**Kick-off: hollow joint modules for robot arms**

We make robot components and sell through dealers, mostly to small firms that build collaborative and humanoid arms. They need ready-made powered joints, so that they needn't develop gearing, motor and electronics themselves. We want a family of seven hollow-shaft joint modules. Four are straight units for builders with their own links. Three also form the right-angle link to the next joint, whose seat may lie at most 70 mm from the axis.

| Unit | Continuous / peak, N m | Largest diameter x length, mm | Free bore, mm |
|---|---|---|---|
| Straight 1 | 3 / 8.3 | 60 x 65 | 10 |
| Straight 2 | 25 / 66 | 80 x 82 | 17 |
| Straight 3 | 45 / 108 | 95 x 82 | 17 |
| Straight 4 | 75 / 214 | 110 x 95 | 25 |
| Angle 1 | 8 / 45 | 90 x 110 | 17 |
| Angle 2 | 25 / 66 | 95 x 125 | 17 |
| Angle 3 | 45 / 108 | 105 x 145 | 17 |

For the angle units, the diameter is that of the main barrel.

- Speed: at least 120 deg/s. Travel: at least 300 degrees each way.
- One of each unit together: 12 kg at most.
- Supply 48 V DC, CAN bus and the arm's stop line, passed on from joint to joint.
- When the stop line opens, the drive must go dead and the joint must hold its continuous load, whatever the software does.
- The output angle must be known at switch-on, without a homing move.
- Indoor use up to 40 °C, in any attitude, with no grease escaping.
- Dealers do the repairs. They must be able to change the drive electronics with hand tools without opening the gearing, and stock no more than four kinds of drive board.

We plan 3000 of each unit a year. This is a mid-priced range: cost matters, but not ahead of torque for size. Processes and suppliers are open.

# The design

### Torque round a hole

The largest straight unit sets the problem: 75 N m continuous and 214 N m peak within 110 mm, round a 25 mm hole. A frameless motor 85 mm across and 17 long gives about 1.83 N m, so a reducer must multiply by at least 75 / 1.83 = 41.

| Choice | Taken | Rejected, and why |
|---|---|---|
| Reducer | Strain wave gear, 51 to 121:1 in one stage | Planetary: a sun of 30 mm round the bore and a ring of 100 mm give 1 + 100/30 = 4.3 a stage. That means three stages, each with backlash, and an output bearing still to add |
| Gear form | Hat, clamped by its outer brim | Cup, bolted inside: on the smallest unit a 20 mm bolt circle sees 8.3 / 0.010 = 830 N. The brim's 47 mm circle sees 353 N |
| Brake | On the motor shaft | On the output: 75 N m to hold, against 75 / 121 = 0.62 N m at the motor |
| Angle sensing | Motor and output | Motor only: it makes 51 to 121 turns per output turn, so the output angle is unknown at switch-on |
| Angle units | Casting round the joint | Milled from solid: the largest needs a billet of about 3 kg for a joint estimated at 2.4 kg |

The flexspline stands still. The circular spline turns with the output flange and the inner ring of a crossed roller bearing. Gear and bearing are bought as one greased set.

### Five gears for seven units

Units are named by their diameter in mm, angle units with a T. Motor figures are motor torque x ratio x 0.77 efficiency; brake figures are brake torque x ratio. All are in N m at the output.

| Gear | Units | Ratio | Gear, rated / peak | Motor, continuous | Brake |
|---|---|---|---|---|---|
| 11 | 52 | 51 | 3.5 / 8.3 | 5.9 | 8.2 |
| 14 | T74 | 101 | 10 / 45 | 30 | 40 |
| 17 | 72, T84 | 121 | 31 / 66 | 61 | 67 |
| 20 | 82, T95 | 121 | 52 / 108 | 86 | 109 |
| 25 | 98 | 121 | 87 / 214 | 171 | 206 |

Seals and bearings take an estimated 0.03 to 0.11 N m at the motor. The smallest unit still has (0.15 - 0.03) x 51 x 0.77 = 4.7 N m, so the gear sets every rating. The brake slips near the gear's peak, which spares the teeth in a stop at full speed.

The gears are rated at 2000 rpm of the motor, but 120 deg/s at 121:1 is 2420 rpm. Gear life goes with the inverse of speed and the inverse cube of torque. Running at 45 instead of 52 N m gives back (52/45)³ = 1.54, which covers the 1.21 lost to speed.

### One line of parts along the bore

On the 52, counted from the gear's front face, the gear ends at 17 mm, the front plate at 18.5, the motor section at 33.5, the brake at 40.5 and the electronics at 54. The 4 mm flange in front makes 58.

A thin tube, in one piece with the output flange, runs through the hollow rotor shaft to the back. It shields the harness from the spinning shaft and carries the output encoder. Its bore is 12, 19 or 28 mm.

The gear's cam sits directly on the shaft, without a coupling, so the shaft must run true to the gear. Front plate and motor housing therefore centre on each other and on the brim with 0.01 mm play. The front bearing floats under a wave washer. The rear one is flanged and takes the cam's thrust both ways.

### Screws that carry the peak

On the 98, twenty M3 screws on a 92 mm circle clamp the brim. Each carries 214 / (0.046 x 20) = 233 N, which needs 1.55 kN of preload at a friction of 0.15.

The straight units ship with four flange screws, which only retain the flange. With four, the 98 would put 1390 N on each; with all 24 it is 232 N. The builder's link must therefore fill every free hole.

A T flange is gripped by its rim. On the T95, with four retaining screws, two 4 mm dowels are meant to take the whole peak: 108 / (2 x 0.031) = 1740 N each, or 139 MPa in shear if they share it evenly. It isn't shown that these unhardened pins last when the load reverses. Their fatigue and the pressure in the flange must be worked out before release, or the sixteen free holes filled with screws too.

### Two angles on one board

Two concentric magnet rings, one on the shaft and one on the tube, face rearward in one plane. One board reads both. The output ring carries two tracks whose pole pairs differ by one, which makes it absolute within a turn. The controller stores the count of whole turns as the supply falls. A bronze bush steadies the tube beside the sensors.

### The joint as a link

In an angle unit, the ring screws run on through the motor housing's foot into the casting. The branch ends in a socket 10 mm deep that takes the flange of a joint of the same size. On the T95 the socket's mouth lies 60 mm from the axis, so its floor, the next joint's seat, lies at 50 and clears the barrel's 47.5 radius.

The chamber is wider than both its ends (66 mm against 58.4 and 58.5 on the T74), so a solid steel core couldn't be drawn. Sand cores are broken up and shaken out.

### Pieces, materials, processes

| Pieces | Material | Process, and what it asks |
|---|---|---|
| Motor housings, front plates, carriers, rear covers | aluminium 6061-T6 | turned, then milled or drilled; round shapes, no casting tools |
| Output flanges | aluminium 7075-T6 | turned, drilled, anodised |
| Rotor shafts | steel 42CrMo4 | turned, seal track hardened and ground |
| Encoder hubs | steel 11SMnPb30 | turned, blackened |
| Tube bushes | phosphor bronze | turned |
| Face seals | NBR | moulded |
| T housings | aluminium A356 | gravity die cast, then machined |
| T caps | A380; PA6 on the T95 | die cast; injection moulded; draft along the bore |
| Boards, thermal pads | FR4; silicone | etched and placed; die cut |

Gears, motors, brakes, bearings, encoder rings, connectors and screws are bought.

### Power, bus and stop

Two keyed sockets pass on 48 V, ground, stop line and CAN. The stop line is the only supply of the gate driver and the brake coil, so opening it cuts the bridge and lets the springs close the brake without software. In an angle unit, five wires run through a window into the branch, and on through the next joint's bore. Motor, thermistor and brake leads end in one plug under the drive board.

### Building and opening it

The stator is bonded in, and the rotor enters from the front. Rear bearing, front plate and gear follow. Then come brake, motor encoder, flange with tube, output encoder, carrier and drive board.

To change a drive board, a dealer removes four cover screws, unplugs the cables and removes three board screws. The gear stays closed.

### Against the brief

| Target | Verdict |
|---|---|
| Continuous torque | Met by rating: 3.5, 31, 52, 87; 10, 31, 52 N m |
| Peak torque | Gears equal the targets, with no margin; the motors must give up to about 1.6 times their continuous torque: to be tested. The T95's dowels are still to be worked out |
| 120 deg/s | Designed for 150; to be tested under load |
| Travel | The joint itself turns freely, and software limits it to 360 degrees each way; with a harness through the bore, to be tested |
| Diameter and length | Met: 52 x 58, 72 x 72.8, 82 x 74.3, 98 x 86.3; angle units 80.8 (across the lower corners) x 98.5, 84 x 111.5, 95.2 x 131.5 |
| Free bore | Met: 12, 19, 28 mm |
| Next seat within 70 mm | Met: 38, 44, 50, with the socket's mouth at 48, 54, 60 |
| 12 kg the set | Estimated 10.3 kg; to be weighed |
| Hold with power off | Met by rating: the weakest ratio is 109 against 45 N m |
| Stop without software | To be tested; the circuit is only described so far, and must first be drawn with its parts |
| Angle at switch-on | Missed: the angle is known within a turn only. Beyond that it rests on the stored turn count: to be tested at a sudden loss of supply, and wrong if the joint has slipped through a turn while off. Before release the output's turns must therefore also be counted without the 48 V, and the count tested by turning each output through more than a turn with the supply off and the brake's disc left out, as a closed brake slips only near the gear's peak |
| 48 V, CAN and stop line passed on | Met by the sockets; a whole arm's current through them is to be tested. The 52's contacts carry 5 A, so it belongs at the end of the arm |
| 40 °C, grease | Lip, shaft and face seals and O-rings fitted; heat and leakage to be tested |
| Drive change | Met; the new board must then be calibrated to the encoders |
| Four kinds of drive board | Met: three; five units share one |
| Cost | Not costed; parts, tools and assembly have to be priced for 3000 of each unit a year before release |

Two clearances are tight. The 52's cover leaves 3.3 mm over the drive board, of which about 0.55 mm is meant to stay free above the tallest live part. The board's electronic parts aren't in the model yet, so their heights have to be settled against this gap. The encoder board's screws end level with the thermal pad's bed, 0.4 mm under the drive board, which therefore has a 3 mm hole above each, where no copper can lie.

The model still lacks the means to count the output's turns without the 48 V. A sensor and counter that can live on a small cell have to be worked out, with the cell's life and its place in each unit.

design.py (build123d, millimetres) builds the pieces and their assembly, and ends with product, the parts list, where each made piece names the folder of its shop programs. Part 1 of 2:

FILE: design.py
"""A family of seven hollow-shaft robot joint modules: four bare, three in T housings."""
import math
from collections import defaultdict
from functools import cache
from types import SimpleNamespace as Sizes

from build123d import *


# In a module z runs rearward along the bore, from the front face of the circular spline.
THREAD = {1.6: Sizes(pitch=0.35, clear=1.8, sink=3.3, head=3, key=1.5, pan=(3.2, 1.3)),  # ISO metric, socket and pan heads
          2: Sizes(pitch=0.4, clear=2.2, sink=4.2, head=3.8, key=1.5, pan=(4, 1.6)),
          2.5: Sizes(pitch=0.45, clear=2.7, sink=4.9, head=4.5, key=2, pan=(5, 2.1)),
          3: Sizes(pitch=0.5, clear=3.4, sink=6, head=5.5, key=2.5, pan=(5.6, 2.4))}
EDGE, SINK = 0.3, 0.4  # edge break and lead-in; countersink at the mouth of an open thread
SLIP, LOCATE, BOND, K5, FLAT_PLAY = 0.04, 0.01, 0.05, 0.01, 0.1  # play of a pilot and of a centring fit, bond line, bearing seats, play across flats
CAM_PRESS, PIN_PLAY, COVER_PLAY = 0.02, (0.5, 0.05), 0.08  # the cam on its nose, a dowel along and across its slot in the circular spline, a rear cover on its spigot
FINE, FINE_LENGTH, NUT_THREAD, RELIEF = 0.5, 4.5, 3.4, 1.1  # pitch and length of the threads on shaft and tube; how far a hub's thread reaches onto them, and its relief

# Thin ball bearings. ring: what a ring adds to the diameter; flange: diameter and thickness on the flanged kind
BEARING = {"6703": Sizes(bore=17, od=23, width=4, ring=2.2, flange=(24.5, 0.8)), "6705": Sizes(bore=25, od=32, width=4, ring=2.2, flange=(34, 1)),
           "6707": Sizes(bore=35, od=44, width=5, ring=2.2), "6805": Sizes(bore=25, od=37, width=7, ring=3.2, flange=(40, 1.5)),
           "6807": Sizes(bore=35, od=47, width=7, ring=3.2, flange=(50, 1.5))}
# Bore classes: tube, front bearing, brake, encoders, plugs and boards. washer: sheet, width, free height, newtons as fitted
# magnets: the output ring's diameter, then bore and diameter of the motor's; tracks: radii of nonius, master and motor track; pairs: of poles on the master
CLASS = {
    "S": Sizes(bore=12, tube=14, nose=16.5, flats=15.9, bearing="6703", washer=(0.2, 1.6, 2.4, 11), seal=3, seal_od=23, od=40, pcd=36, screw=1.6, stack_screw=14,
               brake=7, disc=30.5, coil=(23.4, 29), spring=(2.6, 0.3), rim=32, hub=15.2, magnets=(24.4, 26.2, 30.2), tracks=(9.4, 11.5, 14), pairs=15, spanner=1.5, board=42,
               plug=(14, 2.6), pad_y=17, pad_x=(2.4, 4.4, 5.9), wire=(1, 0.6), socket=(8, 4.4), socket_r=16, amps=5, peak=2.5),
    "M": Sizes(bore=19, tube=21, nose=24, flats=23.3, bearing="6705", washer=(0.3, 2, 2.6, 20), seal=4, seal_od=32, od=56, pcd=51, screw=2, stack_screw=16,
               brake=8.5, disc=43, coil=(33, 41.5), spring=(2.6, 0.45), rim=46, hub=22.5, magnets=(34.5, 39, 43), tracks=(13.3, 16.2, 20.5), pairs=21, spanner=2, board=57,
               plug=(19.6, 3.6), pad_y=23.8, pad_x=(3.6, 6.4, 8.2), wire=(1.8, 0.8), socket=(13, 5.5), socket_r=22.5, amps=20, peak=18.5),
    "L": Sizes(bore=28, tube=30, nose=34, flats=33, bearing="6707", washer=(0.4, 2.8, 2.7, 27), seal=4, seal_od=45, od=77, pcd=70, screw=2.5, stack_screw=16,
               brake=9.5, disc=62, coil=(45, 57), spring=(3.2, 0.55), rim=64, hub=32, magnets=(47, 55, 61), tracks=(18.5, 22.2, 29), pairs=29, spanner=3, board=77,
               plug=(24.4, 4.2), pad_y=34, pad_x=(5, 8.6, 10.6), wire=(2.2, 0.8), socket=(15, 6), socket_r=31, amps=30, peak=27)}
# Gear sizes. spline, band: the circular spline's rim; ring_end, brim_end, plate_end: the seams behind it; end: the module's rear face
# rated, peak: newton metres that the gear carries all its life at 2000 rpm of the motor, and in starts and stops
# torque, holds: those of motor and brake, which slips at about the gear's peak torque
GEAR = {
    11: Sizes(cls="S", ratio=51, rated=3.5, peak=8.3, spline=41, band=1.5, ring_end=12, brim_end=17, plate_end=18.5, end=54, pcd=36, screw=2,
              holes=[30 * k for k in range(12)], flex=28, cam=(2.6, 6.8), neck=5.5, roller=2.2,
              stator=42, stack=9, turns=2, gap=29, rotor=20, torque=0.15, holds=0.16, bearing="6703"),
    14: Sizes(cls="M", ratio=101, rated=10, peak=45, spline=50, band=3, ring_end=17, brim_end=21, plate_end=24, end=67, pcd=44, screw=3,
              holes=[30 * k for k in range(12)], flex=37, cam=(3, 8.5), neck=10, roller=2.5,
              stator=50, stack=13, turns=3, gap=35, rotor=28, torque=0.39, holds=0.4, bearing="6705"),
    17: Sizes(cls="M", ratio=121, rated=31, peak=66, spline=60, band=4, ring_end=19.5, brim_end=24, plate_end=27.5, end=68, pcd=54, screw=3,
              holes=[18 * k for k in range(20)], flex=43, cam=(3, 9.5), neck=11, roller=3.5,
              stator=60, stack=13, turns=3, gap=43, rotor=33, torque=0.65, holds=0.55, bearing="6705"),
    20: Sizes(cls="M", ratio=121, rated=52, peak=108, spline=70, band=4, ring_end=22.5, brim_end=26.5, plate_end=30, end=69.5, pcd=62, screw=3,
              holes=[90 * k for k in range(4)] + [22.5 * (k + 0.5) for k in range(16)], flex=51, cam=(3, 10.5), neck=11, roller=4.5,
              stator=71, stack=12, turns=3, gap=52, rotor=42, torque=0.92, holds=0.9, bearing="6805"),
    25: Sizes(cls="L", ratio=121, rated=87, peak=214, spline=84, band=3, ring_end=25, brim_end=32.5, plate_end=36, end=81.5, pcd=77, screw=3,
              holes=[15 * k for k in range(24)], flex=63.5, cam=(3, 12), neck=13, roller=5.5,
              stator=85, stack=17, turns=4, gap=63, rotor=51, torque=1.83, holds=1.7, bearing="6807")}
QUARTERS, CORNERS = [0, 90, 180, 270], [45, 135, 225, 315]
# Modules. at, heading: where the flange's face lies and looks; roll, turn: angles of housing and output; od, front: the black ring
# ring: its screws (count, thread, length, circle, seat); flange: diameter, thickness; fixing: its screws (length, seat below the face)
# body: the motor housing inside a T housing; pins: angles of the dowels between flange and circular spline
MODULE = {
    "52": Sizes(gear=11, at=(-7, -74), heading=-26, roll=33, turn=86, od=52, front=3.5, ring=(8, 2, 16, 47, 7), flange=(41, 4), fixing=(6, 2.2),
                screws=QUARTERS, boss=0, radial=(8, 2.5, 25, 10), groove=None, step=None, seam=38.5, cover=(52, 42.4)),
    "72": Sizes(gear=17, at=(-180, -46), heading=-22.5, roll=1.5, turn=34.5, od=72, front=10.5, ring=(16, 2.5, 20, 67, 13.2), flange=(60, 4.5), fixing=(10, 3.1),
                screws=QUARTERS, boss=43, radial=(16, 3, 33.5, 7), groove=(45.2, 48.7), step=None, seam=52.5, cover=(72, 60)),
    "82": Sizes(gear=20, at=(-122.5, 73.5), heading=-28.5, roll=1, turn=87, od=82, front=10.5, ring=(16, 2.5, 20, 77, 14.5), flange=(70, 4.5), fixing=(10, 3.1),
                screws=QUARTERS, boss=53, radial=None, groove=(44.5, 49), step=None, seam=54, cover=(82, 70)),
    "98": Sizes(gear=25, at=(-60.5, 191), heading=-43, roll=13, turn=79, od=98, front=12, ring=(20, 3, 25, 92, 16.5), flange=(84, 4.5), fixing=(10, 3.1),
                screws=QUARTERS, boss=68, radial=(20, 3, 42.5, 11.5), groove=None, step=51, seam=64.5, cover=(93, 80)),
    "T74": Sizes(gear=14, at=(-23, -1), heading=-145, roll=0, turn=66, od=70, front=4.5, ring=(8, 3, 30, 64, 8.5), flange=(58, 11), fixing=(12, 7),
                 screws=GEAR[14].holes, rim=[a + k for a in QUARTERS for k in (15, 75)], dowel=None, body=58),
    "T84": Sizes(gear=17, at=(64, 153.5), heading=-145.5, roll=0, turn=96.5, od=80, front=3.5, ring=(12, 3, 35, 74, 7), flange=(71, 8.5), fixing=(14, 3.6),
                 screws=[a for a in GEAR[17].holes if a % 90], blank=QUARTERS, rim=[9 + 36 * k for k in range(10)], dowel=-9, body=66),
    "T95": Sizes(gear=20, at=(122.5, -26), heading=-144, roll=0, turn=124, od=90, front=3.5, ring=(12, 3, 35, 84, 7), flange=(81, 9), fixing=(14, 3.6),
                 screws=QUARTERS, rim=[15 + 30 * k for k in range(12)], dowel=0, body=77, pins=[22.5, 202.5])}
# T housings, with z from the flange's face. branch: its diameters below and above, its place along the barrel, its face below the axis
TEE = {
    "T74": Sizes(od=74, mouth=10.5, end=95, cap=98.5, branch=(72, 74), centre=58.5, drop=48, collar=69, blend=5, slant=0, shoulder=18, chamber=66, opening=58.5,
                 sunk=[a + k for a in QUARTERS for k in (30, 60)], tapped=QUARTERS),
    "T84": Sizes(od=84, mouth=10.5, end=108, cap=111.5, branch=(83.4, 83.4), centre=52.5, drop=54, collar=83, blend=3, slant=0, shoulder=0, chamber=76, opening=68,
                 sunk=[36 * k for k in range(10)], tapped=[90, 270]),
    "T95": Sizes(od=95, mouth=11, end=117, cap=131.5, branch=(94, 94), centre=58.5, drop=60, collar=94, blend=4.8, slant=6, shoulder=0, chamber=87, opening=75,
                 sunk=[15 + 30 * k for k in range(12)], tapped=QUARTERS)}
COLLAR, COLLAR_HOLE, COLLAR_SINK, RIM_HOLE, RIM_THREAD = 9.5, 6, 3.2, 4, 4.5  # collar's height and holes; radial threads of a T flange
SOCKET_DEPTH = COLLAR_HOLE + RIM_HOLE  # takes the flange of the joint below
HEAD_ROOM, FLANGE_PIN = (6.5, 3.3), (4, 8, 4.2)  # groove for screw heads in a socket's floor; ISO 2338 dowel and its depth in the flange
FLANK, KEEL, CAP_ROUND, CAP_DRAFT = 4, 2, 3.5, 1  # degrees by which the T74's square rear leans in at its sides and rises from its parting; the plastic cap's edge and draft
WINDOW, WINDOW_STEP, LEDGE, RAMP, REAR_RIM = 20, 5, 13, 7, 9  # inside a T housing
CAP_SPIGOT, CAP_WALL, CAP_PLAY, DIE_DRAFT = 2, 2.5, 0.4, 3  # inside a cap; degrees of draft on a die-cast one
CAP_RIB, CAP_BOSS, CAP_SEAT, RIB_DRAFT = 1.2, 10, 3, 0.75  # the plastic cap's ring rib, its bosses, their floor, and the rib's draft
SEAT_PLAY, LEDGE_PLAY, COLLAR_BORE, CAP_THREAD, CAP_SINK = 0.06, 0.4, 8, 8.5, 6.7  # fits and holes of a T housing and its cap
BOSS, GROOVE, NOTCH = 0.3, 1.4, (5.5, 2.5, 2)  # raised middle of a flange; depth of the housing's groove; notches of the T74 flange
HUB_FACE, HUB_PCD, HUB_SCREW, DOWEL = 41.5, 37, 2.5, (5, 2.5)  # sunk face and threads round the bore of the 98; index hole of a T flange
PILOT, SPIGOT, FOOT, T_WALL = 1, 1.5, 4, 60  # flange's pilot, cover's spigot, a T motor housing's flange and its wall round the carrier
PLATE_SPIGOT, PLATE_WEB, LIP, WASHER = (0.9, 2), 1, 0.6, 1.2  # the front plate's spigot round the stator, its web behind the bearing's ring, its lip, the wave washer's room
WEB, REAR_HUB, TURN_GAP, LEAD_SLOT = 3.2, 6.2, 0.5, 5  # the housing's web and longest bearing seat, room round the end turns, width of the leads' slot
SNAP_AT, SNAP_GROOVE, SNAP_RING = 0.6, (0.35, 0.7), (1, 0.6)  # the cam's snap ring: groove's place, depth and width; the ring's section
CORD, SQUEEZE, SEAL_GAP, AIR_GAP = 0.6, 0.17, 0.3, 0.5  # O-ring cord and its squeeze, labyrinth, motor's air gap
DISC, ARMATURE, BRAKE_HUB, MAGNET = 1.05, 2.2, 3, 3.5  # the brake, from the housing's web rearward
# The rear stack, from the brake's back rearward
PLUG_FOOT, RING_BACK, SHAFT_END, RING_WEB, INNER_RING, RING_SEAT, RING_FACE = -1, 0.3, 0.8, 1.1, 1.4, 2.2, 3
SENSOR_BOARD, PLUG_TOP, FLOOR, WALL_END, PAD, DRIVE_BOARD, BOARD_TOP, TUBE_END, COVER_FLOOR, REAR = 4.7, 5.1, 5.7, 6.7, 7.7, 8.1, 9.3, 11.7, 12.6, 13.5
RING_LIP, WIRE_MOUTH, POLE_PAIRS = (0.6, 0.5), 0.8, 10  # width and height of the lip that centres the motor's ring; radius of the output hub's mouth; the motor's poles
BOARD_SCREWS, SENSOR_SCREWS, SOCKETS, SPRINGS = [90, 210, 330], [90, 270], [55, 125], [0, 30, 150, 180, 210, 330]  # angles
COVER_SCREW, BOARD_SCREW, SENSOR_SCREW, CAP_SCREW = 16, 5, 3, 10  # lengths
SCREW_END = 3  # hole in the drive board over the end of each of the encoder board's screws
PAD_SHEET, PAD_WEB, BUSH_WALL, BUSH_PLAY, BUSH_PRESS = 0.5, 3, 1, 0.08, 0.06  # the pad, squeezed to 0.4 under the drive board, and its narrowest web; the tube's bush before it is pressed in
PINS, PIN_PITCH, PIN, PIN_HOLE, HEADER_SLOT, HEADER_SOCKET = 7, 1.27, 0.4, 0.65, (12, 3.5), 2.2  # header and socket between the boards
SOCKET_PLAY, PLUG_PLAY, PLUG_EAR, PLUG_GRIP = 0.8, 0.4, 1.5, 3  # of a socket in its window and the motor plug in its notch; that plug's ears; a harness plug's grip
HARNESS = [(2.6, "red"), (2.6, "black"), (1.2, "white"), (1.2, "yellow"), (1.2, "green")]  # plus and minus of 1.5 mm2, stop line, CAN high and low
HARNESS_BEND, HARNESS_HIGH = 10, 7  # radius of its bends, and its height where it crosses its own coil

for c in CLASS.values():
    front = BEARING[c.bearing]
    c.journal, c.seat, c.width = front.bore, front.od, front.width
    c.shaft_bore, c.hole, c.bush = c.tube + 0.5, c.hub + 0.5, c.hub + 2 * BUSH_WALL
    c.notch = (c.plug[0] + PLUG_PLAY, c.pad_y - (c.plug[1] + PLUG_PLAY) / 2)  # width and floor
    c.middle = round((c.hole + c.rim) / 4, 1)  # radius of the header and of the encoder board's screws
    c.stack_seat = c.stack_screw - c.brake - (WEB - 0.1)
for g in GEAR.values():  # places along the bore that follow from the sizes above
    g.c, g.rear = CLASS[g.cls], BEARING[g.bearing]
    g.back = g.end - REAR  # the brake's back
    g.deck = g.back - g.c.brake  # rear face of the housing's web
    g.rear_bearing, g.hub_at = g.deck - g.rear.width, g.deck - min(g.rear.width, REAR_HUB)
    g.stack_end = g.deck - WEB - TURN_GAP - g.turns
    g.stack_at = g.stack_end - g.stack
    g.plate_back = g.stack_at - g.turns - TURN_GAP
    g.seal_at = min(g.cam[1] + 1, g.plate_back - g.c.width - WASHER - LIP - g.c.seal)
    g.front_bearing = g.seal_at + g.c.seal + LIP + WASHER
    g.pilot, g.spigot = g.flex + 0.8, g.stator + 2 * PLATE_SPIGOT[0]
    g.lead_y = min(max(g.c.pad_y, g.gap / 2 + 2.3), g.stator / 2 - 3.4)  # where the leads leave the winding
for name, m in MODULE.items():
    m.g, m.tee = GEAR[m.gear], TEE.get(name)
    m.c = m.g.c
    m.ring_angles = [360 / m.ring[0] * (k + 0.5 * bool(m.tee)) for k in range(m.ring[0])]
    m.free = [a for a in m.g.holes if a not in m.screws + getattr(m, "blank", [])]  # holes for the screws of the next link
    m.pins, sink = getattr(m, "pins", []), THREAD[m.g.screw].sink
    m.sink_mouth = round(sink * 2 / 3, 1) * (m.flange[0] - m.g.pcd < sink + 1)  # where the counterbores break into the rim
    m.ring_thread = m.ring[4] + m.ring[2] - m.g.plate_end - FOOT * bool(m.tee) + 1
for name, t in TEE.items():
    t.seat = MODULE[name].flange[1] + MODULE[name].g.plate_end + FOOT
    t.cap_pcd = t.od - (12 if t.slant else 8.5)
    t.window = (t.seat + LEDGE + 2, t.centre + MODULE[name].flange[0] / 2 - 4)
    t.ways = [(t.centre - WINDOW / 2, SOCKET_DEPTH + WINDOW_STEP), (t.window[0], t.drop - t.chamber / 2 + 4)]  # front end and depth of the harness's way, in two steps


def polar(radius, angle):
    return radius * math.cos(math.radians(angle)), radius * math.sin(math.radians(angle))


def rearward(pcd, angles, z):
    """Places on a bolt circle of a face that looks to the rear."""
    return [Pos(*polar(pcd / 2, a), z) for a in angles]


def forward(pcd, angles, z):
    """Places on a bolt circle of a face that looks to the front."""
    return [place * Rot(180, 0, 0) for place in rearward(pcd, angles, z)]


def outward(d, angles, z):
    """Places round a cylinder."""
    return [Rot(0, 0, a) * Pos(d / 2, 0, z) * Rot(0, 90, 0) for a in angles]


def contour(corners):
    """(radius, z) of a turned outline from its corners (diameter, z) or (diameter, z, chamfer)."""
    plain, points = [Vector(p[0] / 2, p[1]) for p in corners], []
    for k, corner in enumerate(corners):
        beside = (plain[k - 1], plain[(k + 1) % len(plain)])
        points += [plain[k] + (p - plain[k]).normalized() * corner[2] for p in beside] if len(corner) > 2 else [plain[k]]
    return [(p.X, p.Y) for p in points]


def section(corners):
    with BuildSketch(Plane.XZ) as sketch:
        with BuildLine():
            Polyline(contour(corners), close=True)
        make_face()
    return sketch.sketch


def band(inner, outer, z0, z1, edge=0):
    """Corners of a plain ring."""
    return [p + (edge,) * bool(edge) for p in ((inner, z0), (outer, z0), (outer, z1), (inner, z1))]


def drilled_depth(d, depth):
    return depth + 3 * THREAD[d].pitch


def countersink(d):
    return [(0, SINK), (d + 4 * SINK, SINK), (d, -SINK)]


@cache
def tapped(d, depth, sunk=False):
    """A blind thread, with the tap drill's run-on and point."""
    core, deep = d - THREAD[d].pitch, drilled_depth(d, depth)
    mouth = countersink(d) if sunk else [(0, 0), (d, 0)]
    with BuildPart() as hole:
        revolve(section([*mouth, (d, -depth), (core, -depth), (core, -deep), (0, -deep - 0.3 * core)]), Axis.Z)
    return hole.part


@cache
def tapped_through(d, depth):
    """A countersunk thread through a wall."""
    with BuildPart() as hole:
        revolve(section([*countersink(d), (d, -depth), (0, -depth)]), Axis.Z)
    return hole.part


@cache
def drilled(d, depth):
    """A blind hole with the drill's point."""
    with BuildPart() as hole:
        revolve(section([(0, 0), (d, 0), (d, -depth), (0, -depth - 0.3 * d)]), Axis.Z)
    return hole.part


def wire_notch(c, wider=0):
    """The way of the leads and their plug past brake and carrier."""
    with BuildSketch() as sketch:
        with Locations((0, -c.notch[1] - 10)):
            RectangleRounded(c.notch[0] + 2 * wider, 20, 0.2 if wider else 1.6)
    return sketch.sketch


def two_flats(d, across):
    """A round with two flats, which carry the torque."""
    with BuildSketch() as sketch:
        Circle(d / 2)
        Rectangle(across, d + 1, mode=Mode.INTERSECT)
    return sketch.sketch


def lead_slot(g):
    """Middle, length, width and corner radius of the slot for the leads in the housing's web."""
    far = max(g.lead_y, g.c.pad_y) + 1.8
    width = max(LEAD_SLOT, abs(g.lead_y - g.c.pad_y) + 3.6)
    return width / 2 - far, g.c.notch[0], width, 2.4


def wire_pads(c):
    """The contacts of the motor plug: x, y and the lead's diameter."""
    phase, near, far = c.pad_x
    leads = {"U": -phase, "V": 0, "W": phase, "NTC+": -near, "NTC-": -far, "BRAKE+": near, "BRAKE-": far}
    return {lead: (x, -c.pad_y, c.wire[len(lead) > 1]) for lead, x in leads.items()}


def header_pins(c):
    return [(-c.middle, (k - PINS // 2) * PIN_PITCH) for k in range(PINS)]


def socket_places(c):
    return [Pos(*polar(c.socket_r, a)) * Rot(0, 0, a - 90) for a in SOCKETS]


# ---------------------------------------------------------------- output flange with its tube
def flange_corners(name):
    m = MODULE[name]
    (d, thick), g, c = m.flange, m.g, m.c
    face = [(c.bore, -thick, 0.8)] if m.tee else [(c.bore, -thick, EDGE)]
    if not m.tee and m.boss:
        top = -thick - BOSS
        face = [(c.bore, -thick, EDGE), (HUB_FACE, -thick), (HUB_FACE + 2 * BOSS, top)] if g.cls == "L" else [(c.bore, top, EDGE)]
        face += [(m.boss - 2 * BOSS, top), (m.boss, -thick)]
    end, pilot, tube = g.back + TUBE_END, g.pilot - LOCATE, c.tube - LOCATE  # the tube ends in a fine thread for the encoder hub
    return face + [(d, -thick, 0.5), (d, 0, EDGE), (pilot, 0), (pilot, PILOT, 0.2), (tube, PILOT), (tube, end, 0.4), (c.bore, end, 0.15)]


@cache
def make_output_flange(name):
    m = MODULE[name]
    (d, thick), g, screw = m.flange, m.g, THREAD[m.g.screw]
    with BuildPart() as flange:
        revolve(section(flange_corners(name)), Axis.Z)
        with Locations(forward(g.pcd, m.screws, -thick)):
            CounterBoreHole(screw.clear / 2, screw.sink / 2, m.fixing[1], thick + 1)
        if m.sink_mouth:
            with BuildSketch(Plane.XY.offset(-thick)):
                with PolarLocations(d / 2, len(m.screws)):
                    Rectangle(d - g.pcd, m.sink_mouth)
            extrude(amount=m.fixing[1], mode=Mode.SUBTRACT)
        if m.free:
            with Locations(forward(g.pcd, m.free, -thick)):
                Hole(screw.clear / 2, thick + 1)
        if g.cls == "L":
            with Locations(forward(HUB_PCD, hub_angles(), -thick)):
                add(tapped(HUB_SCREW, HUB_SCREW, sunk=True), mode=Mode.SUBTRACT)
        if m.tee:
            with Locations(outward(d, m.rim, RIM_HOLE - thick)):
                add(tapped(3, RIM_THREAD, sunk=True), mode=Mode.SUBTRACT)
            if m.dowel is None:
                with BuildSketch(Plane.XY.offset(NOTCH[2] - thick)):
                    with PolarLocations(d / 2, 4, CORNERS[0]):
                        RectangleRounded(2 * NOTCH[1], NOTCH[0], 1.6)
                extrude(amount=thick, mode=Mode.SUBTRACT)
            else:
                with Locations(outward(d, [m.dowel], -thick / 2)):
                    add(drilled(*DOWEL), mode=Mode.SUBTRACT)
        if m.pins:
            with Locations(rearward(g.pcd, m.pins, 0)):
                Hole(FLANGE_PIN[0] / 2, FLANGE_PIN[2])
                add(drilled(FLANGE_PIN[0] - 0.2, FLANGE_PIN[2] + 0.6), mode=Mode.SUBTRACT)
    return flange.part


def hub_angles():
    return QUARTERS + CORNERS


@cache
def make_flange_pin():
    with BuildPart() as pin:
        revolve(section([(0, 0), (FLANGE_PIN[0], 0, 0.4), (*FLANGE_PIN[:2], 0.4), (0, FLANGE_PIN[1])]), Axis.Z)
    return pin.part


# ---------------------------------------------------------------- strain wave gear with its crossed roller bearing, bought
def race(g):
    """Middle of the rollers along the bore, and half the diagonal of their raceway."""
    return (g.neck + 1.8 + g.ring_end) / 2, g.roller / math.sqrt(2) + 0.05


def o_ring_bores(g):
    return g.pilot + 1, g.stator + 1


@cache
def make_outer_ring(name):
    m = MODULE[name]
    g, (_, d, _, pcd, seat), (mid, half) = m.g, m.ring, race(m.g)
    mouth, step, screw = g.spline + 2 * SEAL_GAP, g.neck + SEAL_GAP, THREAD[d]
    with BuildPart() as ring:
        revolve(section([(mouth, m.front), (m.od, m.front, EDGE), (m.od, g.ring_end, EDGE), (g.pcd + 0.6, g.ring_end), (g.pcd + 0.6, mid + half - 0.3),
                         (g.pcd + 2 * half, mid), (g.pcd + 0.6, mid - half + 0.3), (g.pcd + 0.6, step + 1.2), (g.spline - 1, step + 1.2),
                         (g.spline - 1, step), (mouth, step)]), Axis.Z)
        with Locations(forward(pcd, m.ring_angles, m.front)):
            CounterBoreHole(screw.clear / 2, screw.sink / 2, seat - m.front, g.ring_end)
        if name != "52":  # the counterbores open into notches
            with BuildSketch(Plane.XY.offset(m.front)):
                with PolarLocations(m.od / 2, len(m.ring_angles), m.ring_angles[0]):
                    Rectangle(m.od - pcd, screw.sink)
            extrude(amount=seat - m.front, mode=Mode.SUBTRACT)
        if not m.tee:  # threads for the link that carries the module
            with Locations(forward(pcd, mounting_angles(m), m.front)):
                Hole(d / 2, 2.5 * d)
    return ring.part


def mounting_angles(m):
    return [a + 180 / m.ring[0] for a in m.ring_angles]


@cache
def make_inner_ring(size):
    g = GEAR[size]
    (mid, half), land, end = race(g), g.pcd - 0.6, g.ring_end - SEAL_GAP
    with BuildPart() as ring:
        revolve(section([(g.flex + 3.4, g.band), (g.spline, g.band, EDGE), (g.spline, g.neck), (land, g.neck), (land, mid - half + 0.3), (g.pcd - 2 * half, mid),
                         (land, mid + half - 0.3), (land, end), (g.flex + 1.6, end), (g.flex + 1.6, g.cam[1] + 0.6), (g.flex + 3.4, g.cam[1] + 0.6)]), Axis.Z)
        with Locations(forward(g.pcd, g.holes, g.band)):
            Hole(g.screw / 2, g.neck - g.band - 0.4)
    return ring.part


@cache
def make_crossed_rollers(size):
    g = GEAR[size]
    mid, count = race(g)[0], 2 * int(math.pi * g.pcd / g.roller / 3.4)
    with BuildPart() as rollers:
        revolve(section(band(g.pcd - 0.4, g.pcd + 0.4, mid - g.roller / 4, mid + g.roller / 4)), Axis.Z)  # cage
        with Locations([Rot(0, 0, 360 * k / count) * Pos(g.pcd / 2, 0, mid) * Rot(0, 45 if k % 2 else -45, 0) for k in range(count)]):
            Cylinder(g.roller / 2, g.roller - 0.1)
    return rollers.part


@cache
def make_lip_seal(size):
    g = GEAR[size]
    z, lip = g.neck + SEAL_GAP, g.pcd - 0.6
    with BuildPart() as seal:
        revolve(section([(lip + 1.6, z), (g.spline - 1, z), (g.spline - 1, z + 1.2), (lip + 2.6, z + 1.2), (lip + 2.2, z + 0.6), (lip, z + 1.1), (lip, z + 0.7)]), Axis.Z)
    return seal.part


@cache
def make_circular_spline(name):
    m = MODULE[name]
    g = m.g
    groove, end = o_ring_bores(g)[0] - 0.3, g.cam[1] + 0.3
    with BuildPart() as spline:
        revolve(section([(g.pilot, 0, 0.2), (g.spline, 0, EDGE), (g.spline, g.band, EDGE), (g.flex + 3.4, g.band), (g.flex + 3.4, end), (g.flex + 0.2, end),
                         (g.flex + 0.2, g.cam[0] - 0.4), (g.pilot, g.cam[0] - 0.4)]), Axis.Z)
        revolve(section(band(groove, groove + 3 * CORD, 0, CORD - SQUEEZE)), Axis.Z, mode=Mode.SUBTRACT)
        with Locations(forward(g.pcd, g.holes, 0)):
            Hole(g.screw / 2 + 0.1, g.band)
        if m.pins:  # radial slots: the pilot centres the flange, and the dowels only drive it
            with BuildSketch():
                with PolarLocations(g.pcd / 2, len(m.pins), m.pins[0]):
                    SlotOverall(*(FLANGE_PIN[0] + play for play in PIN_PLAY))
            extrude(amount=g.band, mode=Mode.SUBTRACT)
    return spline.part


@cache
def make_flexspline(name):
    m = MODULE[name]
    g, groove = m.g, o_ring_bores(m.g)[1] - 0.3
    inside, wall, floor = g.flex - 1.2, g.flex - 0.5, g.ring_end + 0.1
    with BuildPart() as hat:  # round and without its teeth
        revolve(section([(inside, g.cam[0]), (g.flex, g.cam[0]), (g.flex, g.cam[1]), (wall, g.cam[1] + 1), (wall, floor, 0.4), (g.stator, floor),
                         (g.stator, g.ring_end), (m.od, g.ring_end, EDGE), (m.od, g.brim_end, EDGE), (g.stator, g.brim_end, 0.15), (g.stator, floor + 0.4),
                         (inside, floor + 0.4, 0.6)]), Axis.Z)
        revolve(section(band(groove, groove + 3 * CORD, g.brim_end - CORD + SQUEEZE, g.brim_end)), Axis.Z, mode=Mode.SUBTRACT)
        with Locations(rearward(m.ring[3], m.ring_angles, g.brim_end)):
            Hole(THREAD[m.ring[1]].clear / 2, g.brim_end - g.ring_end)
    return hat.part


@cache
def make_wave_generator(size):
    g = GEAR[size]
    outer, ball = g.flex - 1.3, round(0.08 * g.flex, 1)
    pitch = outer - ball - 1.2
    with BuildPart() as generator:
        revolve(section(band(0, pitch - 0.8 * ball, *g.cam)), Axis.Z)  # cam and inner race
        extrude(two_flats(g.c.nose, g.c.flats), amount=g.cam[1], mode=Mode.SUBTRACT)
        revolve(section(band(0, g.c.nose + 2.4, g.cam[0], snap_groove(g)[2])), Axis.Z, mode=Mode.SUBTRACT)  # recess of the snap ring
        revolve(section(band(pitch + 0.8 * ball, outer, *g.cam)), Axis.Z)  # flexible outer race
        with Locations(Pos(0, 0, sum(g.cam) / 2)):
            with PolarLocations(pitch / 2, 17):
                Sphere(ball / 2, rotation=(0, 0, 90))
    return generator.part


# ---------------------------------------------------------------- front plate, shaft, bearings, seals: inside
def plate_corners(name):
    """Its pilot centres it in the flexspline's brim, and its spigot centres the motor housing on it."""
    m = MODULE[name]
    g, c = m.g, m.c
    hub, pilot, spigot, web = min(c.seat + 4, g.flex - 2.6), g.stator - LOCATE, g.spigot - LOCATE, g.ring_end + PLATE_WEB
    lip, end, step = g.seal_at + c.seal, g.plate_end + PLATE_SPIGOT[1] - 0.1, g.stack_at - 0.3
    return [(c.seal_od, g.seal_at, EDGE), (hub, g.seal_at, EDGE), (hub, web), (pilot, web, EDGE), (pilot, g.brim_end), (m.od, g.brim_end, EDGE),
            (m.od, g.plate_end, EDGE), (spigot, g.plate_end), (spigot, end, EDGE), (g.stator + 0.2, end, 0.2), (g.stator + 0.2, step), (g.stator - 2.2, step),
            (g.stator - 2.2, g.plate_back), (c.seat + K5, g.plate_back, EDGE), (c.seat + K5, lip + LIP), (c.seat - 3, lip + LIP), (c.seat - 3, lip), (c.seal_od, lip)]


@cache
def make_front_plate(name):
    m = MODULE[name]
    with BuildPart() as plate:
        revolve(section(plate_corners(name)), Axis.Z)
        with Locations(rearward(m.ring[3], m.ring_angles, m.g.plate_end)):
            Hole(THREAD[m.ring[1]].clear / 2)
    return plate.part


def shaft_corners(size):
    """Nose for the cam, front journal, magnets' seat, rear journal, and the tail with the brake's flats and a fine thread."""
    g = GEAR[size]
    c, nose, journal, tail, seat = g.c, g.c.nose + CAM_PRESS, g.c.journal + K5, g.c.journal - SLIP, g.rotor - BOND
    collar, back, seat_end = c.journal + 1.6, g.front_bearing + c.width, min(g.stack_end, g.rear_bearing - 0.5)
    end, step, _ = shaft_flats(g)[1]
    return [(c.shaft_bore, g.cam[0], 0.2), (nose, g.cam[0], 0.2), (nose, g.cam[1]), (journal, g.cam[1], 0.1), (journal, back), (collar, back),
            (collar, g.stack_at - 1), (g.rotor + 2, g.stack_at - 1), (g.rotor + 2, g.stack_at), (seat, g.stack_at), (seat, seat_end, 0.1),
            (collar, seat_end), (collar, g.rear_bearing), (journal, g.rear_bearing), (journal, step), (tail, step + 0.2), (tail, end, 0.4), (c.shaft_bore, end, 0.2)]


def shaft_flats(g):
    """End face, shoulder and width of the flats for the cam, and of those for the brake's hub."""
    return (*g.cam, g.c.flats - FLAT_PLAY), (g.back + SHAFT_END, g.deck - 0.3, g.c.journal - 0.8 - FLAT_PLAY)


def snap_groove(g):
    """Diameter and flanks of the groove for the ring that keeps the cam against its shoulder."""
    return g.c.nose - 2 * SNAP_GROOVE[0], g.cam[0] + SNAP_AT, g.cam[0] + SNAP_AT + SNAP_GROOVE[1]


@cache
def make_rotor_shaft(size):
    g = GEAR[size]
    groove, *flanks = snap_groove(g)
    with BuildPart() as shaft:
        revolve(section(shaft_corners(size)), Axis.Z)
        revolve(section(band(groove, g.c.journal, *flanks)), Axis.Z, mode=Mode.SUBTRACT)
        for end, shoulder, across in shaft_flats(g):
            with BuildSketch(Plane.XY.offset(end)):
                Circle(g.c.seat / 2)
                Rectangle(across, g.c.seat + 1, mode=Mode.SUBTRACT)
            extrude(amount=shoulder - end, mode=Mode.SUBTRACT)
    return shaft.part


@cache
def make_snap_ring(cls):
    groove = CLASS[cls].nose - 2 * SNAP_GROOVE[0]
    with BuildPart() as ring:
        with BuildSketch():
            Circle(groove / 2 + SNAP_RING[0])
            Circle(groove / 2, mode=Mode.SUBTRACT)
            with Locations((groove / 2, 0)):
                Rectangle(4 * SNAP_RING[0], 2, mode=Mode.SUBTRACT)
        extrude(amount=SNAP_RING[1])
    return ring.part


def ball_track(b, play=0):
    """The section that the balls sweep."""
    ball, middle = (b.od - b.bore) / 6 + play, (b.od + b.bore) / 4
    return section([(2 * (middle + x), b.width / 2 + z) for x, z in (polar(ball, 45 * k) for k in range(8))])


@cache
def make_bearing_inner(number):
    b = BEARING[number]
    with BuildPart() as ring:
        revolve(section(band(b.bore, b.bore + b.ring, 0, b.width, 0.2)), Axis.Z)
        revolve(ball_track(b, 0.02), Axis.Z, mode=Mode.SUBTRACT)
    return ring.part


@cache
def make_bearing_outer(number, flanged=False):
    b = BEARING[number]
    race_d, shield_d = b.od - b.ring - 0.2, b.bore + b.ring + 0.2
    rear = [(b.od, b.width - b.flange[1]), (b.flange[0], b.width - b.flange[1]), (b.flange[0], b.width, 0.1)] if flanged else [(b.od, b.width, 0.2)]
    with BuildPart() as ring:  # with its shields, and its balls as one ring
        revolve(section([(race_d, 0), (b.od, 0, 0.2), *rear, (race_d, b.width), (race_d, b.width - 0.3), (shield_d, b.width - 0.3), (shield_d, 0.3), (race_d, 0.3)]), Axis.Z)
        revolve(ball_track(b), Axis.Z)
    return ring.part


@cache
def make_wave_washer(cls):
    """Pressed from its free height nearly to that of its room"""
    c = CLASS[cls]
    sheet, width = c.washer[:2]
    rise = (WASHER + 0.2 - sheet) / 2
    waves = [Edge.make_spline([(*polar(d / 2, a), rise + rise * math.cos(math.radians(3 * a))) for a in range(0, 360, 10)], periodic=True)
             for d in (c.seat - 0.2 - 2 * width, c.seat - 0.2)]
    with BuildPart() as washer:
        extrude(Face.make_surface_from_curves(*waves), amount=sheet, dir=(0, 0, 1))
    return washer.part


@cache
def make_shaft_seal(cls):
    c = CLASS[cls]
    od, inside, lip = c.seal_od + 0.2, c.seal_od - 1.6, c.journal - 0.4  # as sold: over its seat and under its shaft
    with BuildPart() as seal:
        revolve(section([(inside, 0), (od, 0), (od, c.seal, EDGE), (c.journal + 1.4, c.seal), (lip, 1.2), (lip, 0.8), (c.journal + 1.4, 0.6),
                         (c.journal + 2.6, c.seal - 0.8), (inside, c.seal - 0.8)]), Axis.Z)
    return seal.part


def face_seal_corners(cls):
    """A sleeve that is stretched onto the tube, and a thin lip that the cam's face bends back by 0.4."""
    c = CLASS[cls]
    high, bore, lip = next(g.cam[0] for g in GEAR.values() if g.cls == cls) - PILOT + 0.4, round(0.97 * c.tube, 1), c.nose + 4
    return [(bore, 0), (bore + 1.8, 0), (lip, high - 0.8), (lip - 0.6, high), (bore + 1.2, 1.1), (bore, 1.1)]


@cache
def make_face_seal(cls):
    with BuildPart() as seal:
        revolve(section(face_seal_corners(cls)), Axis.Z)
    return seal.part


@cache
def make_o_ring(bore):
    with BuildPart() as ring:
        Torus((bore + CORD) / 2, CORD / 2)
    return ring.part


# ---------------------------------------------------------------- motor
def housing_corners(name):
    """Its rear wall pilots brake and carrier and takes their heat; the rear bearing's flange lies between its web and the brake"""
    m = MODULE[name]
    g, c = m.g, m.c
    pocket, room, seat, bore = c.od + SLIP, winding_room(g)[1], g.rear.od + K5, g.stator + BOND
    top, step, recess, flange = g.back + WALL_END, g.plate_end + PLATE_SPIGOT[1], g.rear.flange[0] + 0.2, g.deck - g.rear.flange[1]
    if m.tee:
        foot, end, wall = g.plate_end + FOOT, g.deck + SPIGOT, min(m.body, T_WALL)
        outside = [(m.od, g.plate_end, EDGE), (m.od, foot, EDGE), (m.body, foot)] + [(m.body, end, EDGE), (wall, end)] * (wall < m.body)
    else:
        (rear, spigot), end = m.cover, m.seam + SPIGOT
        wall = spigot - 0.4
        outside = [(m.od, g.plate_end, EDGE)] + ([(m.od, m.step, EDGE), (rear, m.step)] if m.step else [])
        outside += [(rear, m.seam, EDGE), (spigot - COVER_PLAY, m.seam), (spigot - COVER_PLAY, end), (wall, end + 0.6)]
    return [(g.spigot, g.plate_end, 0.2), *outside, (wall, top, EDGE), (pocket, top, EDGE), (pocket, g.deck), (recess, g.deck), (recess, flange), (seat, flange, 0.2),
            (seat, g.hub_at, EDGE), (room, g.hub_at), (room, g.stack_end), (bore, g.stack_end), (bore, step, EDGE), (g.spigot, step)]


def winding_room(g):
    """Inner and outer diameter of the recess for the rear end turns."""
    return g.rear.od + 3, g.stator - 2.4


def radial_angles(m):
    return [m.radial[3] + 360 * k / m.radial[0] for k in range(m.radial[0])]


def cover_pcd(m):
    return sum(m.cover) / 2


@cache
def make_motor_housing(name):
    m = MODULE[name]
    g, c, (y, *slot) = m.g, m.c, lead_slot(m.g)
    with BuildPart() as housing:
        revolve(section(housing_corners(name)), Axis.Z)
        revolve(section(band(*winding_room(g), g.hub_at, g.deck - WEB)), Axis.Z, mode=Mode.SUBTRACT)
        with BuildSketch(Plane.XY.offset(g.deck - WEB - 0.3)):
            with Locations((0, y)):
                RectangleRounded(*slot)
        extrude(amount=WEB + 0.6, mode=Mode.SUBTRACT)
        with Locations(rearward(c.pcd, CORNERS, g.deck)):  # threads of the stack screws
            if c.pcd > g.stator:
                add(tapped(c.screw, 4), mode=Mode.SUBTRACT)
            else:
                Hole(c.screw / 2, WEB)
        with Locations(forward(m.ring[3], m.ring_angles, g.plate_end)):
            if m.tee:
                Hole(THREAD[m.ring[1]].clear / 2, FOOT)
            else:
                add(tapped(m.ring[1], m.ring_thread), mode=Mode.SUBTRACT)
        if not m.tee:
            with Locations(rearward(cover_pcd(m), CORNERS, m.seam)):
                add(tapped(c.screw, 2 * c.screw + 0.7), mode=Mode.SUBTRACT)
            if m.groove:
                revolve(section(band(m.od - 2 * GROOVE, m.od, *m.groove)), Axis.Z, mode=Mode.SUBTRACT)
            if m.radial:
                with Locations(outward(m.od, radial_angles(m), m.radial[2])):
                    add(tapped_through(m.radial[1], (m.od - g.stator) / 2 + 0.5), mode=Mode.SUBTRACT)
    return housing.part


@cache
def make_stator_core(size):
    g = GEAR[size]
    with BuildPart() as core:
        revolve(section(band(g.gap, g.stator, 0, g.stack, 0.2)), Axis.Z)
        with BuildSketch():
            with PolarLocations(g.gap / 2, 18):
                Rectangle(3.2, 1.2)  # slot mouths
        extrude(amount=g.stack, mode=Mode.SUBTRACT)
        extrude(stator_slots(g), amount=g.stack, mode=Mode.SUBTRACT)
    return core.part


def stator_slots(g):
    inner, outer = g.gap / 2 + 1.3, g.stator / 2 - 2.4
    with BuildSketch() as slots:
        with PolarLocations((inner + outer) / 2, 18):
            Rectangle(outer - inner - 0.4, g.gap / 11)
    return slots.sketch


@cache
def make_stator_winding(size):
    g = GEAR[size]
    with BuildPart() as winding:
        for z in (-g.turns, g.stack):
            revolve(section(band(g.gap + 2.6, g.stator - 3.6, z, z + g.turns, 0.4)), Axis.Z)
        extrude(stator_slots(g), amount=g.stack)
    return winding.part


@cache
def make_magnet_rotor(size):
    g = GEAR[size]
    with BuildPart() as rotor:
        revolve(section(band(g.rotor, g.gap - 2 * AIR_GAP, 0, g.stack, 0.2)), Axis.Z)
        with BuildSketch():
            with PolarLocations(g.gap / 2 - AIR_GAP, 2 * POLE_PAIRS):
                Rectangle(3.6, 0.5)  # between the magnets
        extrude(amount=g.stack, mode=Mode.SUBTRACT)
    return rotor.part


# ---------------------------------------------------------------- spring-applied brake, bought; drawn released
def spring_pcd(c):
    return (c.coil[1] + c.od) / 2


@cache
def make_brake_plate(cls):
    c = CLASS[cls]
    with BuildPart() as plate:
        revolve(section(band(c.journal + 5, c.od, 0, 1, 0.2)), Axis.Z)
        with BuildSketch(Plane.XY.offset(1)):
            with Locations(rearward(c.pcd, CORNERS, 0)):
                Circle(c.screw / 2 + 0.7)  # sleeves that set the air gap and guide the armature
        extrude(amount=MAGNET - 1)
        with Locations(rearward(c.pcd, CORNERS, MAGNET)):
            Hole(THREAD[c.screw].clear / 2)
        extrude(wire_notch(c), amount=c.brake, mode=Mode.SUBTRACT)
    return plate.part


@cache
def make_brake_hub(cls):
    """Sits on the shaft's flats, clamped between the rear bearing's inner ring and the motor encoder hub."""
    c = CLASS[cls]
    with BuildPart() as hub:
        extrude(two_flats(c.journal + 3.2, c.journal + 1.6), amount=BRAKE_HUB)
        extrude(two_flats(c.journal, c.journal - 0.8), amount=BRAKE_HUB, mode=Mode.SUBTRACT)
    return hub.part


@cache
def make_brake_disc(cls):
    c = CLASS[cls]
    with BuildPart() as disc:  # slides on the hub's flats, so that the armature can clamp it against the plate
        revolve(section(band(0, c.disc, DISC, ARMATURE - 0.05)), Axis.Z)
        extrude(two_flats(c.journal + 3.2 + SLIP, c.journal + 1.6 + SLIP), amount=BRAKE_HUB, mode=Mode.SUBTRACT)
    return disc.part


@cache
def make_brake_armature(cls):
    c = CLASS[cls]
    with BuildPart() as armature:
        revolve(section(band(c.journal + 5, c.od - 0.4, ARMATURE, MAGNET)), Axis.Z)
        with Locations(rearward(c.pcd, CORNERS, MAGNET)):
            Hole(c.screw / 2 + 0.75)
        extrude(wire_notch(c), amount=c.brake, mode=Mode.SUBTRACT)
    return armature.part


@cache
def make_brake_magnet(cls):
    c = CLASS[cls]
    with BuildPart() as body:
        revolve(section(band(c.journal + 4, c.od, MAGNET, c.brake, 0.2)), Axis.Z)
        revolve(section(band(*c.coil, MAGNET, c.brake - 1.1)), Axis.Z, mode=Mode.SUBTRACT)
        with Locations(forward(spring_pcd(c), SPRINGS, MAGNET)):
            Hole(c.spring[0] / 2 + 0.1, c.brake - MAGNET - 0.5)
        with Locations(rearward(c.pcd, CORNERS, c.brake)):
            Hole(THREAD[c.screw].clear / 2)
        extrude(wire_notch(c), amount=c.brake, mode=Mode.SUBTRACT)
        extrude(Pos(0, 0, c.brake) * wire_notch(c, PLUG_EAR), amount=PLUG_FOOT, mode=Mode.SUBTRACT)  # for the motor plug's ears
    return body.part


@cache
def make_brake_coil(cls):
    c = CLASS[cls]
    with BuildPart() as coil:
        revolve(section(band(*c.coil, MAGNET + 0.2, c.brake - 1.1)), Axis.Z)
    return coil.part


@cache
def make_brake_springs(cls):
    c = CLASS[cls]
    with BuildPart() as springs:
        with BuildSketch(Plane.XY.offset(MAGNET)):
            with Locations(rearward(spring_pcd(c), SPRINGS, 0)):
                Circle(c.spring[0] / 2)
                Circle(c.spring[0] / 2 - c.spring[1], mode=Mode.SUBTRACT)
        extrude(amount=c.brake - MAGNET - 0.5)
    return springs.part


# ---------------------------------------------------------------- encoders, carrier and boards, with z from the brake's back
def motor_hub_corners(cls):
    """The outside, from the bore's front end to its rear end: nut, web, and the rim that lifts the magnet ring level with the output's."""
    c = CLASS[cls]
    nut, foot, (_, inner, outer) = c.journal + 3, BRAKE_HUB - c.brake, c.magnets
    pilot, dish, top = inner - BOND, inner - 2 * RING_LIP[0], RING_SEAT + RING_LIP[1]
    return [(c.journal, foot, EDGE), (nut, foot, 0.2), (nut, RING_BACK), (outer, RING_BACK, 0.2), (outer, RING_SEAT, 0.1), (pilot, RING_SEAT), (pilot, top, 0.2),
            (dish, top, 0.1), (dish, RING_WEB), (c.journal, RING_WEB)]


def spanner_holes(c):
    return rearward((c.journal + 3 + c.magnets[1]) / 2 - RING_LIP[0], [0, 180], RING_WEB)


@cache
def make_motor_encoder_hub(cls):
    """The shaft's nut: it draws the brake's hub and the bearing's inner ring against the shoulder."""
    c = CLASS[cls]
    with BuildPart() as hub:
        revolve(section(motor_hub_corners(cls)), Axis.Z)
        with Locations(spanner_holes(c)):
            Hole(c.spanner / 2)
    return hub.part


def output_hub_corners(cls):
    """From the bore's front end over web and journal to the lip that stops on the tube's end."""
    c, end = CLASS[cls], REAR - 0.3
    return [(c.tube, INNER_RING, EDGE), (c.magnets[0], INNER_RING, 0.1), (c.magnets[0], RING_SEAT, 0.1), (c.hub, RING_SEAT), (c.hub, end, EDGE),
            (c.bore, end), (c.bore, TUBE_END, 0.1), (c.tube, TUBE_END)]


def hub_flats(c):
    """Width and shoulder of the flats for a spanner."""
    return c.tube + 0.4, TUBE_END + 0.4


@cache
def make_output_encoder_hub(cls):
    """A cap nut on the tube that runs in the carrier's bush, and has a round mouth for the wires."""
    c, (across, shoulder) = CLASS[cls], hub_flats(CLASS[cls])
    with BuildPart() as hub:
        revolve(section(output_hub_corners(cls)), Axis.Z)
        fillet(hub.edges().group_by(Axis.Z)[-1].sort_by(SortBy.RADIUS)[0], WIRE_MOUTH)
        with BuildSketch(Plane.XY.offset(shoulder)):
            Circle(c.hub)
            Rectangle(across, 2 * c.hub + 1, mode=Mode.SUBTRACT)
        extrude(amount=REAR - shoulder, mode=Mode.SUBTRACT)
    return hub.part


@cache
def make_motor_encoder_ring(cls):
    with BuildPart() as ring:
        revolve(section(band(*CLASS[cls].magnets[1:], RING_SEAT, RING_FACE, 0.15)), Axis.Z)
    return ring.part


@cache
def make_output_encoder_ring(cls):
    c = CLASS[cls]
    with BuildPart() as ring:
        revolve(section(band(c.hub + BOND, c.magnets[0], RING_SEAT, RING_FACE, 0.15)), Axis.Z)
    return ring.part


def bush_corners(cls):
    c = CLASS[cls]
    bore, od = c.hub + BUSH_PLAY, c.bush + BUSH_PRESS
    return [(bore, 0, EDGE), (od, 0, EDGE), (od, PAD - FLOOR), (bore, PAD - FLOOR)]


@cache
def make_tube_bush(cls):
    """The rear bearing of the output tube, beside the encoder board."""
    with BuildPart() as bush:
        revolve(section(bush_corners(cls)), Axis.Z)
    return bush.part


def bush_fits(cls):
    """Its bands keep it tight in the warm carrier, and free on the hub once the press has closed its bore."""
    (bore, *_), _, (od, length), _ = bush_corners(cls)
    return {"features": [{"at": [d / 2, 0, length / 2], "size": fit} for d, fit in ((od, "h7"), (bore, "H7"))]}


def carrier_corners(cls):
    c = CLASS[cls]
    return [(c.rim, 0, EDGE), (c.od, 0, EDGE), (c.od, DRIVE_BOARD, EDGE), (c.bush, DRIVE_BOARD, DRIVE_BOARD - PAD + 0.2), (c.bush, FLOOR, 0.1), (c.rim, FLOOR)]


@cache
def make_board_carrier(cls):
    c, screw = CLASS[cls], THREAD[CLASS[cls].screw]
    with BuildPart() as carrier:
        revolve(section(carrier_corners(cls)), Axis.Z)
        with BuildSketch(Plane.XY.offset(PAD)):  # the pad's bed leaves three bosses, over which the drive board has no copper
            Circle(c.od)
            with Locations(rearward(c.pcd, BOARD_SCREWS, 0)):
                Circle(screw.pan[0] / 2, mode=Mode.SUBTRACT)
        extrude(amount=DRIVE_BOARD - PAD, mode=Mode.SUBTRACT)
        extrude(wire_notch(c), amount=REAR, mode=Mode.SUBTRACT)
        with BuildSketch():  # the wall is open for the notch's whole width
            Rectangle(c.notch[0], c.od, align=(Align.CENTER, Align.MAX))
        extrude(amount=FLOOR, mode=Mode.SUBTRACT)
        with BuildSketch():
            with Locations((-c.middle, 0)):
                SlotOverall(*HEADER_SLOT, rotation=90)
        extrude(amount=REAR, mode=Mode.SUBTRACT)
        with Locations(rearward(c.pcd, CORNERS, DRIVE_BOARD)):
            CounterBoreHole(screw.clear / 2, screw.sink / 2, DRIVE_BOARD - c.stack_seat)
        with Locations(rearward(c.pcd, BOARD_SCREWS, DRIVE_BOARD)):
            Hole(c.screw / 2)
        with Locations(rearward(2 * c.middle, SENSOR_SCREWS, PAD)):
            Hole(1.6 / 2)
    return carrier.part

def sensor_outline(c):
    """Radius of the encoder board, and the flat that clears the motor plug."""
    return c.rim / 2 - 0.1, c.notch[1]


@cache
def make_encoder_board(cls):
    """Its top, with the sensors, looks to the front."""
    c = CLASS[cls]
    radius, flat = sensor_outline(c)
    with BuildPart() as board:
        with BuildSketch():
            Circle(radius)
            with Locations((0, flat + radius)):
                Rectangle(2 * radius, 2 * radius, mode=Mode.SUBTRACT)
            Circle(c.hole / 2, mode=Mode.SUBTRACT)
            with Locations([polar(c.middle, a) for a in SENSOR_SCREWS]):
                Circle(THREAD[1.6].clear / 2, mode=Mode.SUBTRACT)
            with Locations(header_pins(c)):
                Circle(PIN_HOLE / 2, mode=Mode.SUBTRACT)
        extrude(amount=FLOOR - SENSOR_BOARD)
    return board.part


def pad_hole(lead_d):
    return round(0.75 * lead_d + 0.1, 1)


@cache
def make_drive_board(cls):
    c = CLASS[cls]
    with BuildPart() as board:
        with BuildSketch():
            Circle(c.board / 2)
            Circle(c.hole / 2, mode=Mode.SUBTRACT)
            with Locations([polar(c.middle, a) for a in SENSOR_SCREWS]):  # keeps copper away from the screws that end at the pad's bed
                Circle(SCREW_END / 2, mode=Mode.SUBTRACT)
            with Locations([polar(c.pcd / 2, a) for a in BOARD_SCREWS]):
                Circle(THREAD[c.screw].clear / 2, mode=Mode.SUBTRACT)
            with Locations(header_pins(c)):
                Circle(PIN_HOLE / 2, mode=Mode.SUBTRACT)
            for x, y, d in wire_pads(c).values():
                with Locations((x, y)):
                    Circle(pad_hole(d) / 2, mode=Mode.SUBTRACT)
        extrude(amount=BOARD_TOP - DRIVE_BOARD)
    return board.part


def pad_face(c):
    """The thermal pad lies under the whole drive board, and insulates it from the carrier."""
    notch = THREAD[c.screw].pan[0] + 0.8
    with BuildSketch() as sketch:
        Circle(c.od / 2)
        Circle(c.hole / 2, mode=Mode.SUBTRACT)
        add(wire_notch(c), mode=Mode.SUBTRACT)
        with Locations([Rot(0, 0, a) * Pos(c.pcd / 2 + 5, 0) for a in BOARD_SCREWS]):
            SlotCenterToCenter(10, notch, mode=Mode.SUBTRACT)
        with Locations((-c.middle, 0)):
            SlotOverall(*HEADER_SLOT, rotation=90, mode=Mode.SUBTRACT)
        if c.middle - (HEADER_SLOT[1] + c.hole) / 2 < PAD_WEB:  # the slot opens into the bore
            Rectangle(c.middle, HEADER_SLOT[0], align=(Align.MAX, Align.CENTER), mode=Mode.SUBTRACT)
    return sketch.face()


@cache
def make_thermal_pad(cls):
    with BuildPart() as pad:
        extrude(pad_face(CLASS[cls]), amount=PAD_SHEET)
    return pad.part


def pin_row(side):
    with BuildSketch() as row:
        with GridLocations(0, PIN_PITCH, 1, PINS):
            Rectangle(side, side)
    return row.sketch


@cache
def make_header():
    """Its body lies on the sensors' side of the encoder board, and its pins reach through to the socket."""
    with BuildPart() as header:
        with BuildSketch():
            Rectangle(2.1, PINS * PIN_PITCH)
        extrude(amount=-1)
        extrude(pin_row(PIN), amount=PAD - 0.2 - SENSOR_BOARD)
    return header.part


@cache
def make_header_socket():
    with BuildPart() as socket:
        with BuildSketch():
            Rectangle(1.8, PINS * PIN_PITCH + 0.4)
        extrude(amount=HEADER_SOCKET)
        extrude(pin_row(PIN), amount=HEADER_SOCKET + BOARD_TOP - DRIVE_BOARD + 0.8)  # tails
        extrude(pin_row(PIN + 0.04), amount=HEADER_SOCKET - 0.3, mode=Mode.SUBTRACT)
    return socket.part


def keyed_mouth(size, less, z):
    """The keyed outline that a socket and its plug share."""
    length, width = size[0] - less, size[1] - less
    with BuildSketch(Plane.XY.offset(z)) as mouth:
        Rectangle(length, width)
        chamfer(mouth.vertices().group_by(Axis.X)[0], 0.3 * width)
        fillet(mouth.vertices().group_by(Axis.X)[-1], 0.15 * width)
    return mouth.sketch


def motor_pins(c, play=0):
    with BuildSketch() as pins:
        for x, _, d in wire_pads(c).values():
            with Locations((x, 0)):
                Circle((pad_hole(d) - 0.2 + play) / 2)
    return pins.sketch


@cache
def make_motor_plug(cls):
    """The seven leads are crimped into it. Its ears lie between brake and carrier, so that it stands ready for the drive board."""
    c = CLASS[cls]
    with BuildPart() as plug:
        with BuildSketch(Plane.XY.offset(PLUG_FOOT)):
            RectangleRounded(*c.plug, 1.2)
        extrude(amount=PLUG_TOP - PLUG_FOOT)
        with BuildSketch(Plane.XY.offset(PLUG_FOOT)):
            with Locations((0, c.plug[1] / 2)):
                Rectangle(c.plug[0] + 2 * PLUG_EAR, c.plug[1] / 2 + 0.5, align=(Align.CENTER, Align.MAX))
        extrude(amount=-PLUG_FOOT)
        extrude(keyed_mouth(c.plug, 1.1, PLUG_TOP), amount=DRIVE_BOARD - 0.7 - PLUG_TOP)
        chamfer(plug.edges().group_by(Axis.Z)[-1], 0.15)
        extrude(Pos(0, 0, PLUG_TOP) * motor_pins(c, 0.04), amount=REAR, mode=Mode.SUBTRACT)
    return plug.part


@cache
def make_motor_socket(cls):
    """Hangs under the drive board, with its tails through it."""
    c = CLASS[cls]
    with BuildPart() as socket:
        with BuildSketch(Plane.XY.offset(PLUG_TOP)):
            RectangleRounded(*c.plug, 1.2)
        extrude(amount=DRIVE_BOARD - PLUG_TOP)
        extrude(keyed_mouth(c.plug, 1, PLUG_TOP), amount=DRIVE_BOARD - 0.6 - PLUG_TOP, mode=Mode.SUBTRACT)
        extrude(Pos(0, 0, PLUG_TOP + 0.3) * motor_pins(c), amount=BOARD_TOP + 0.5 - PLUG_TOP)
    return socket.part


def contacts(c):
    """Place along the socket and diameter of plus, minus, stop line, CAN high and CAN low."""
    return [(share * c.socket[0], d * c.socket[1]) for share, d in ((-0.26, 0.28), (-0.05, 0.28), (0.115, 0.12), (0.225, 0.12), (0.335, 0.12))]


@cache
def make_socket(cls):
    c, high = CLASS[cls], REAR - BOARD_TOP
    with BuildPart() as socket:
        with BuildSketch():
            RectangleRounded(*c.socket, 1.3)
        extrude(amount=high)
        extrude(keyed_mouth(c.socket, 1.4, 0.8), amount=high, mode=Mode.SUBTRACT)
        for x, d in contacts(c):
            with Locations((x, 0, high / 2)):
                Cylinder(d / 2, high - 1)
    return socket.part


@cache
def make_harness_plug():
    c, high = CLASS["M"], REAR - BOARD_TOP
    with BuildPart() as plug:
        with BuildSketch(Plane.XY.offset(high)):
            RectangleRounded(*c.socket, 1.3)
        extrude(amount=PLUG_GRIP)
        extrude(keyed_mouth(c.socket, 1.5, 0.9), amount=high - 0.9)
        for x, d in contacts(c):
            with Locations((x, 0, high / 2)):
                Cylinder(d / 2, high, mode=Mode.SUBTRACT)
    return plug.part


# ---------------------------------------------------------------- rear cover of a bare module
def cover_corners(name):
    m = MODULE[name]
    (od, bore), floor, end, hole = m.cover, m.g.back + COVER_FLOOR, m.g.end, m.c.hole
    return [(bore, m.seam, EDGE), (od, m.seam, EDGE), (od, end, 0.6), (hole, end, EDGE), (hole, floor, EDGE), (bore, floor)]


def cover_seat(m):
    return m.seam + COVER_SCREW - 2 * m.c.screw


@cache
def make_rear_cover(name):
    m = MODULE[name]
    c, screw, end = m.c, THREAD[m.c.screw], m.g.end
    with BuildPart() as cover:
        revolve(section(cover_corners(name)), Axis.Z)
        with Locations(rearward(cover_pcd(m), CORNERS, end)):
            CounterBoreHole(screw.clear / 2, screw.sink / 2, end - cover_seat(m))
        with BuildSketch(Plane.XY.offset(end)):  # windows of the sockets
            with Locations(socket_places(c)):
                RectangleRounded(c.socket[0] + SOCKET_PLAY, c.socket[1] + SOCKET_PLAY, 1.5)
        extrude(amount=COVER_FLOOR - REAR, mode=Mode.SUBTRACT)
    return cover.part
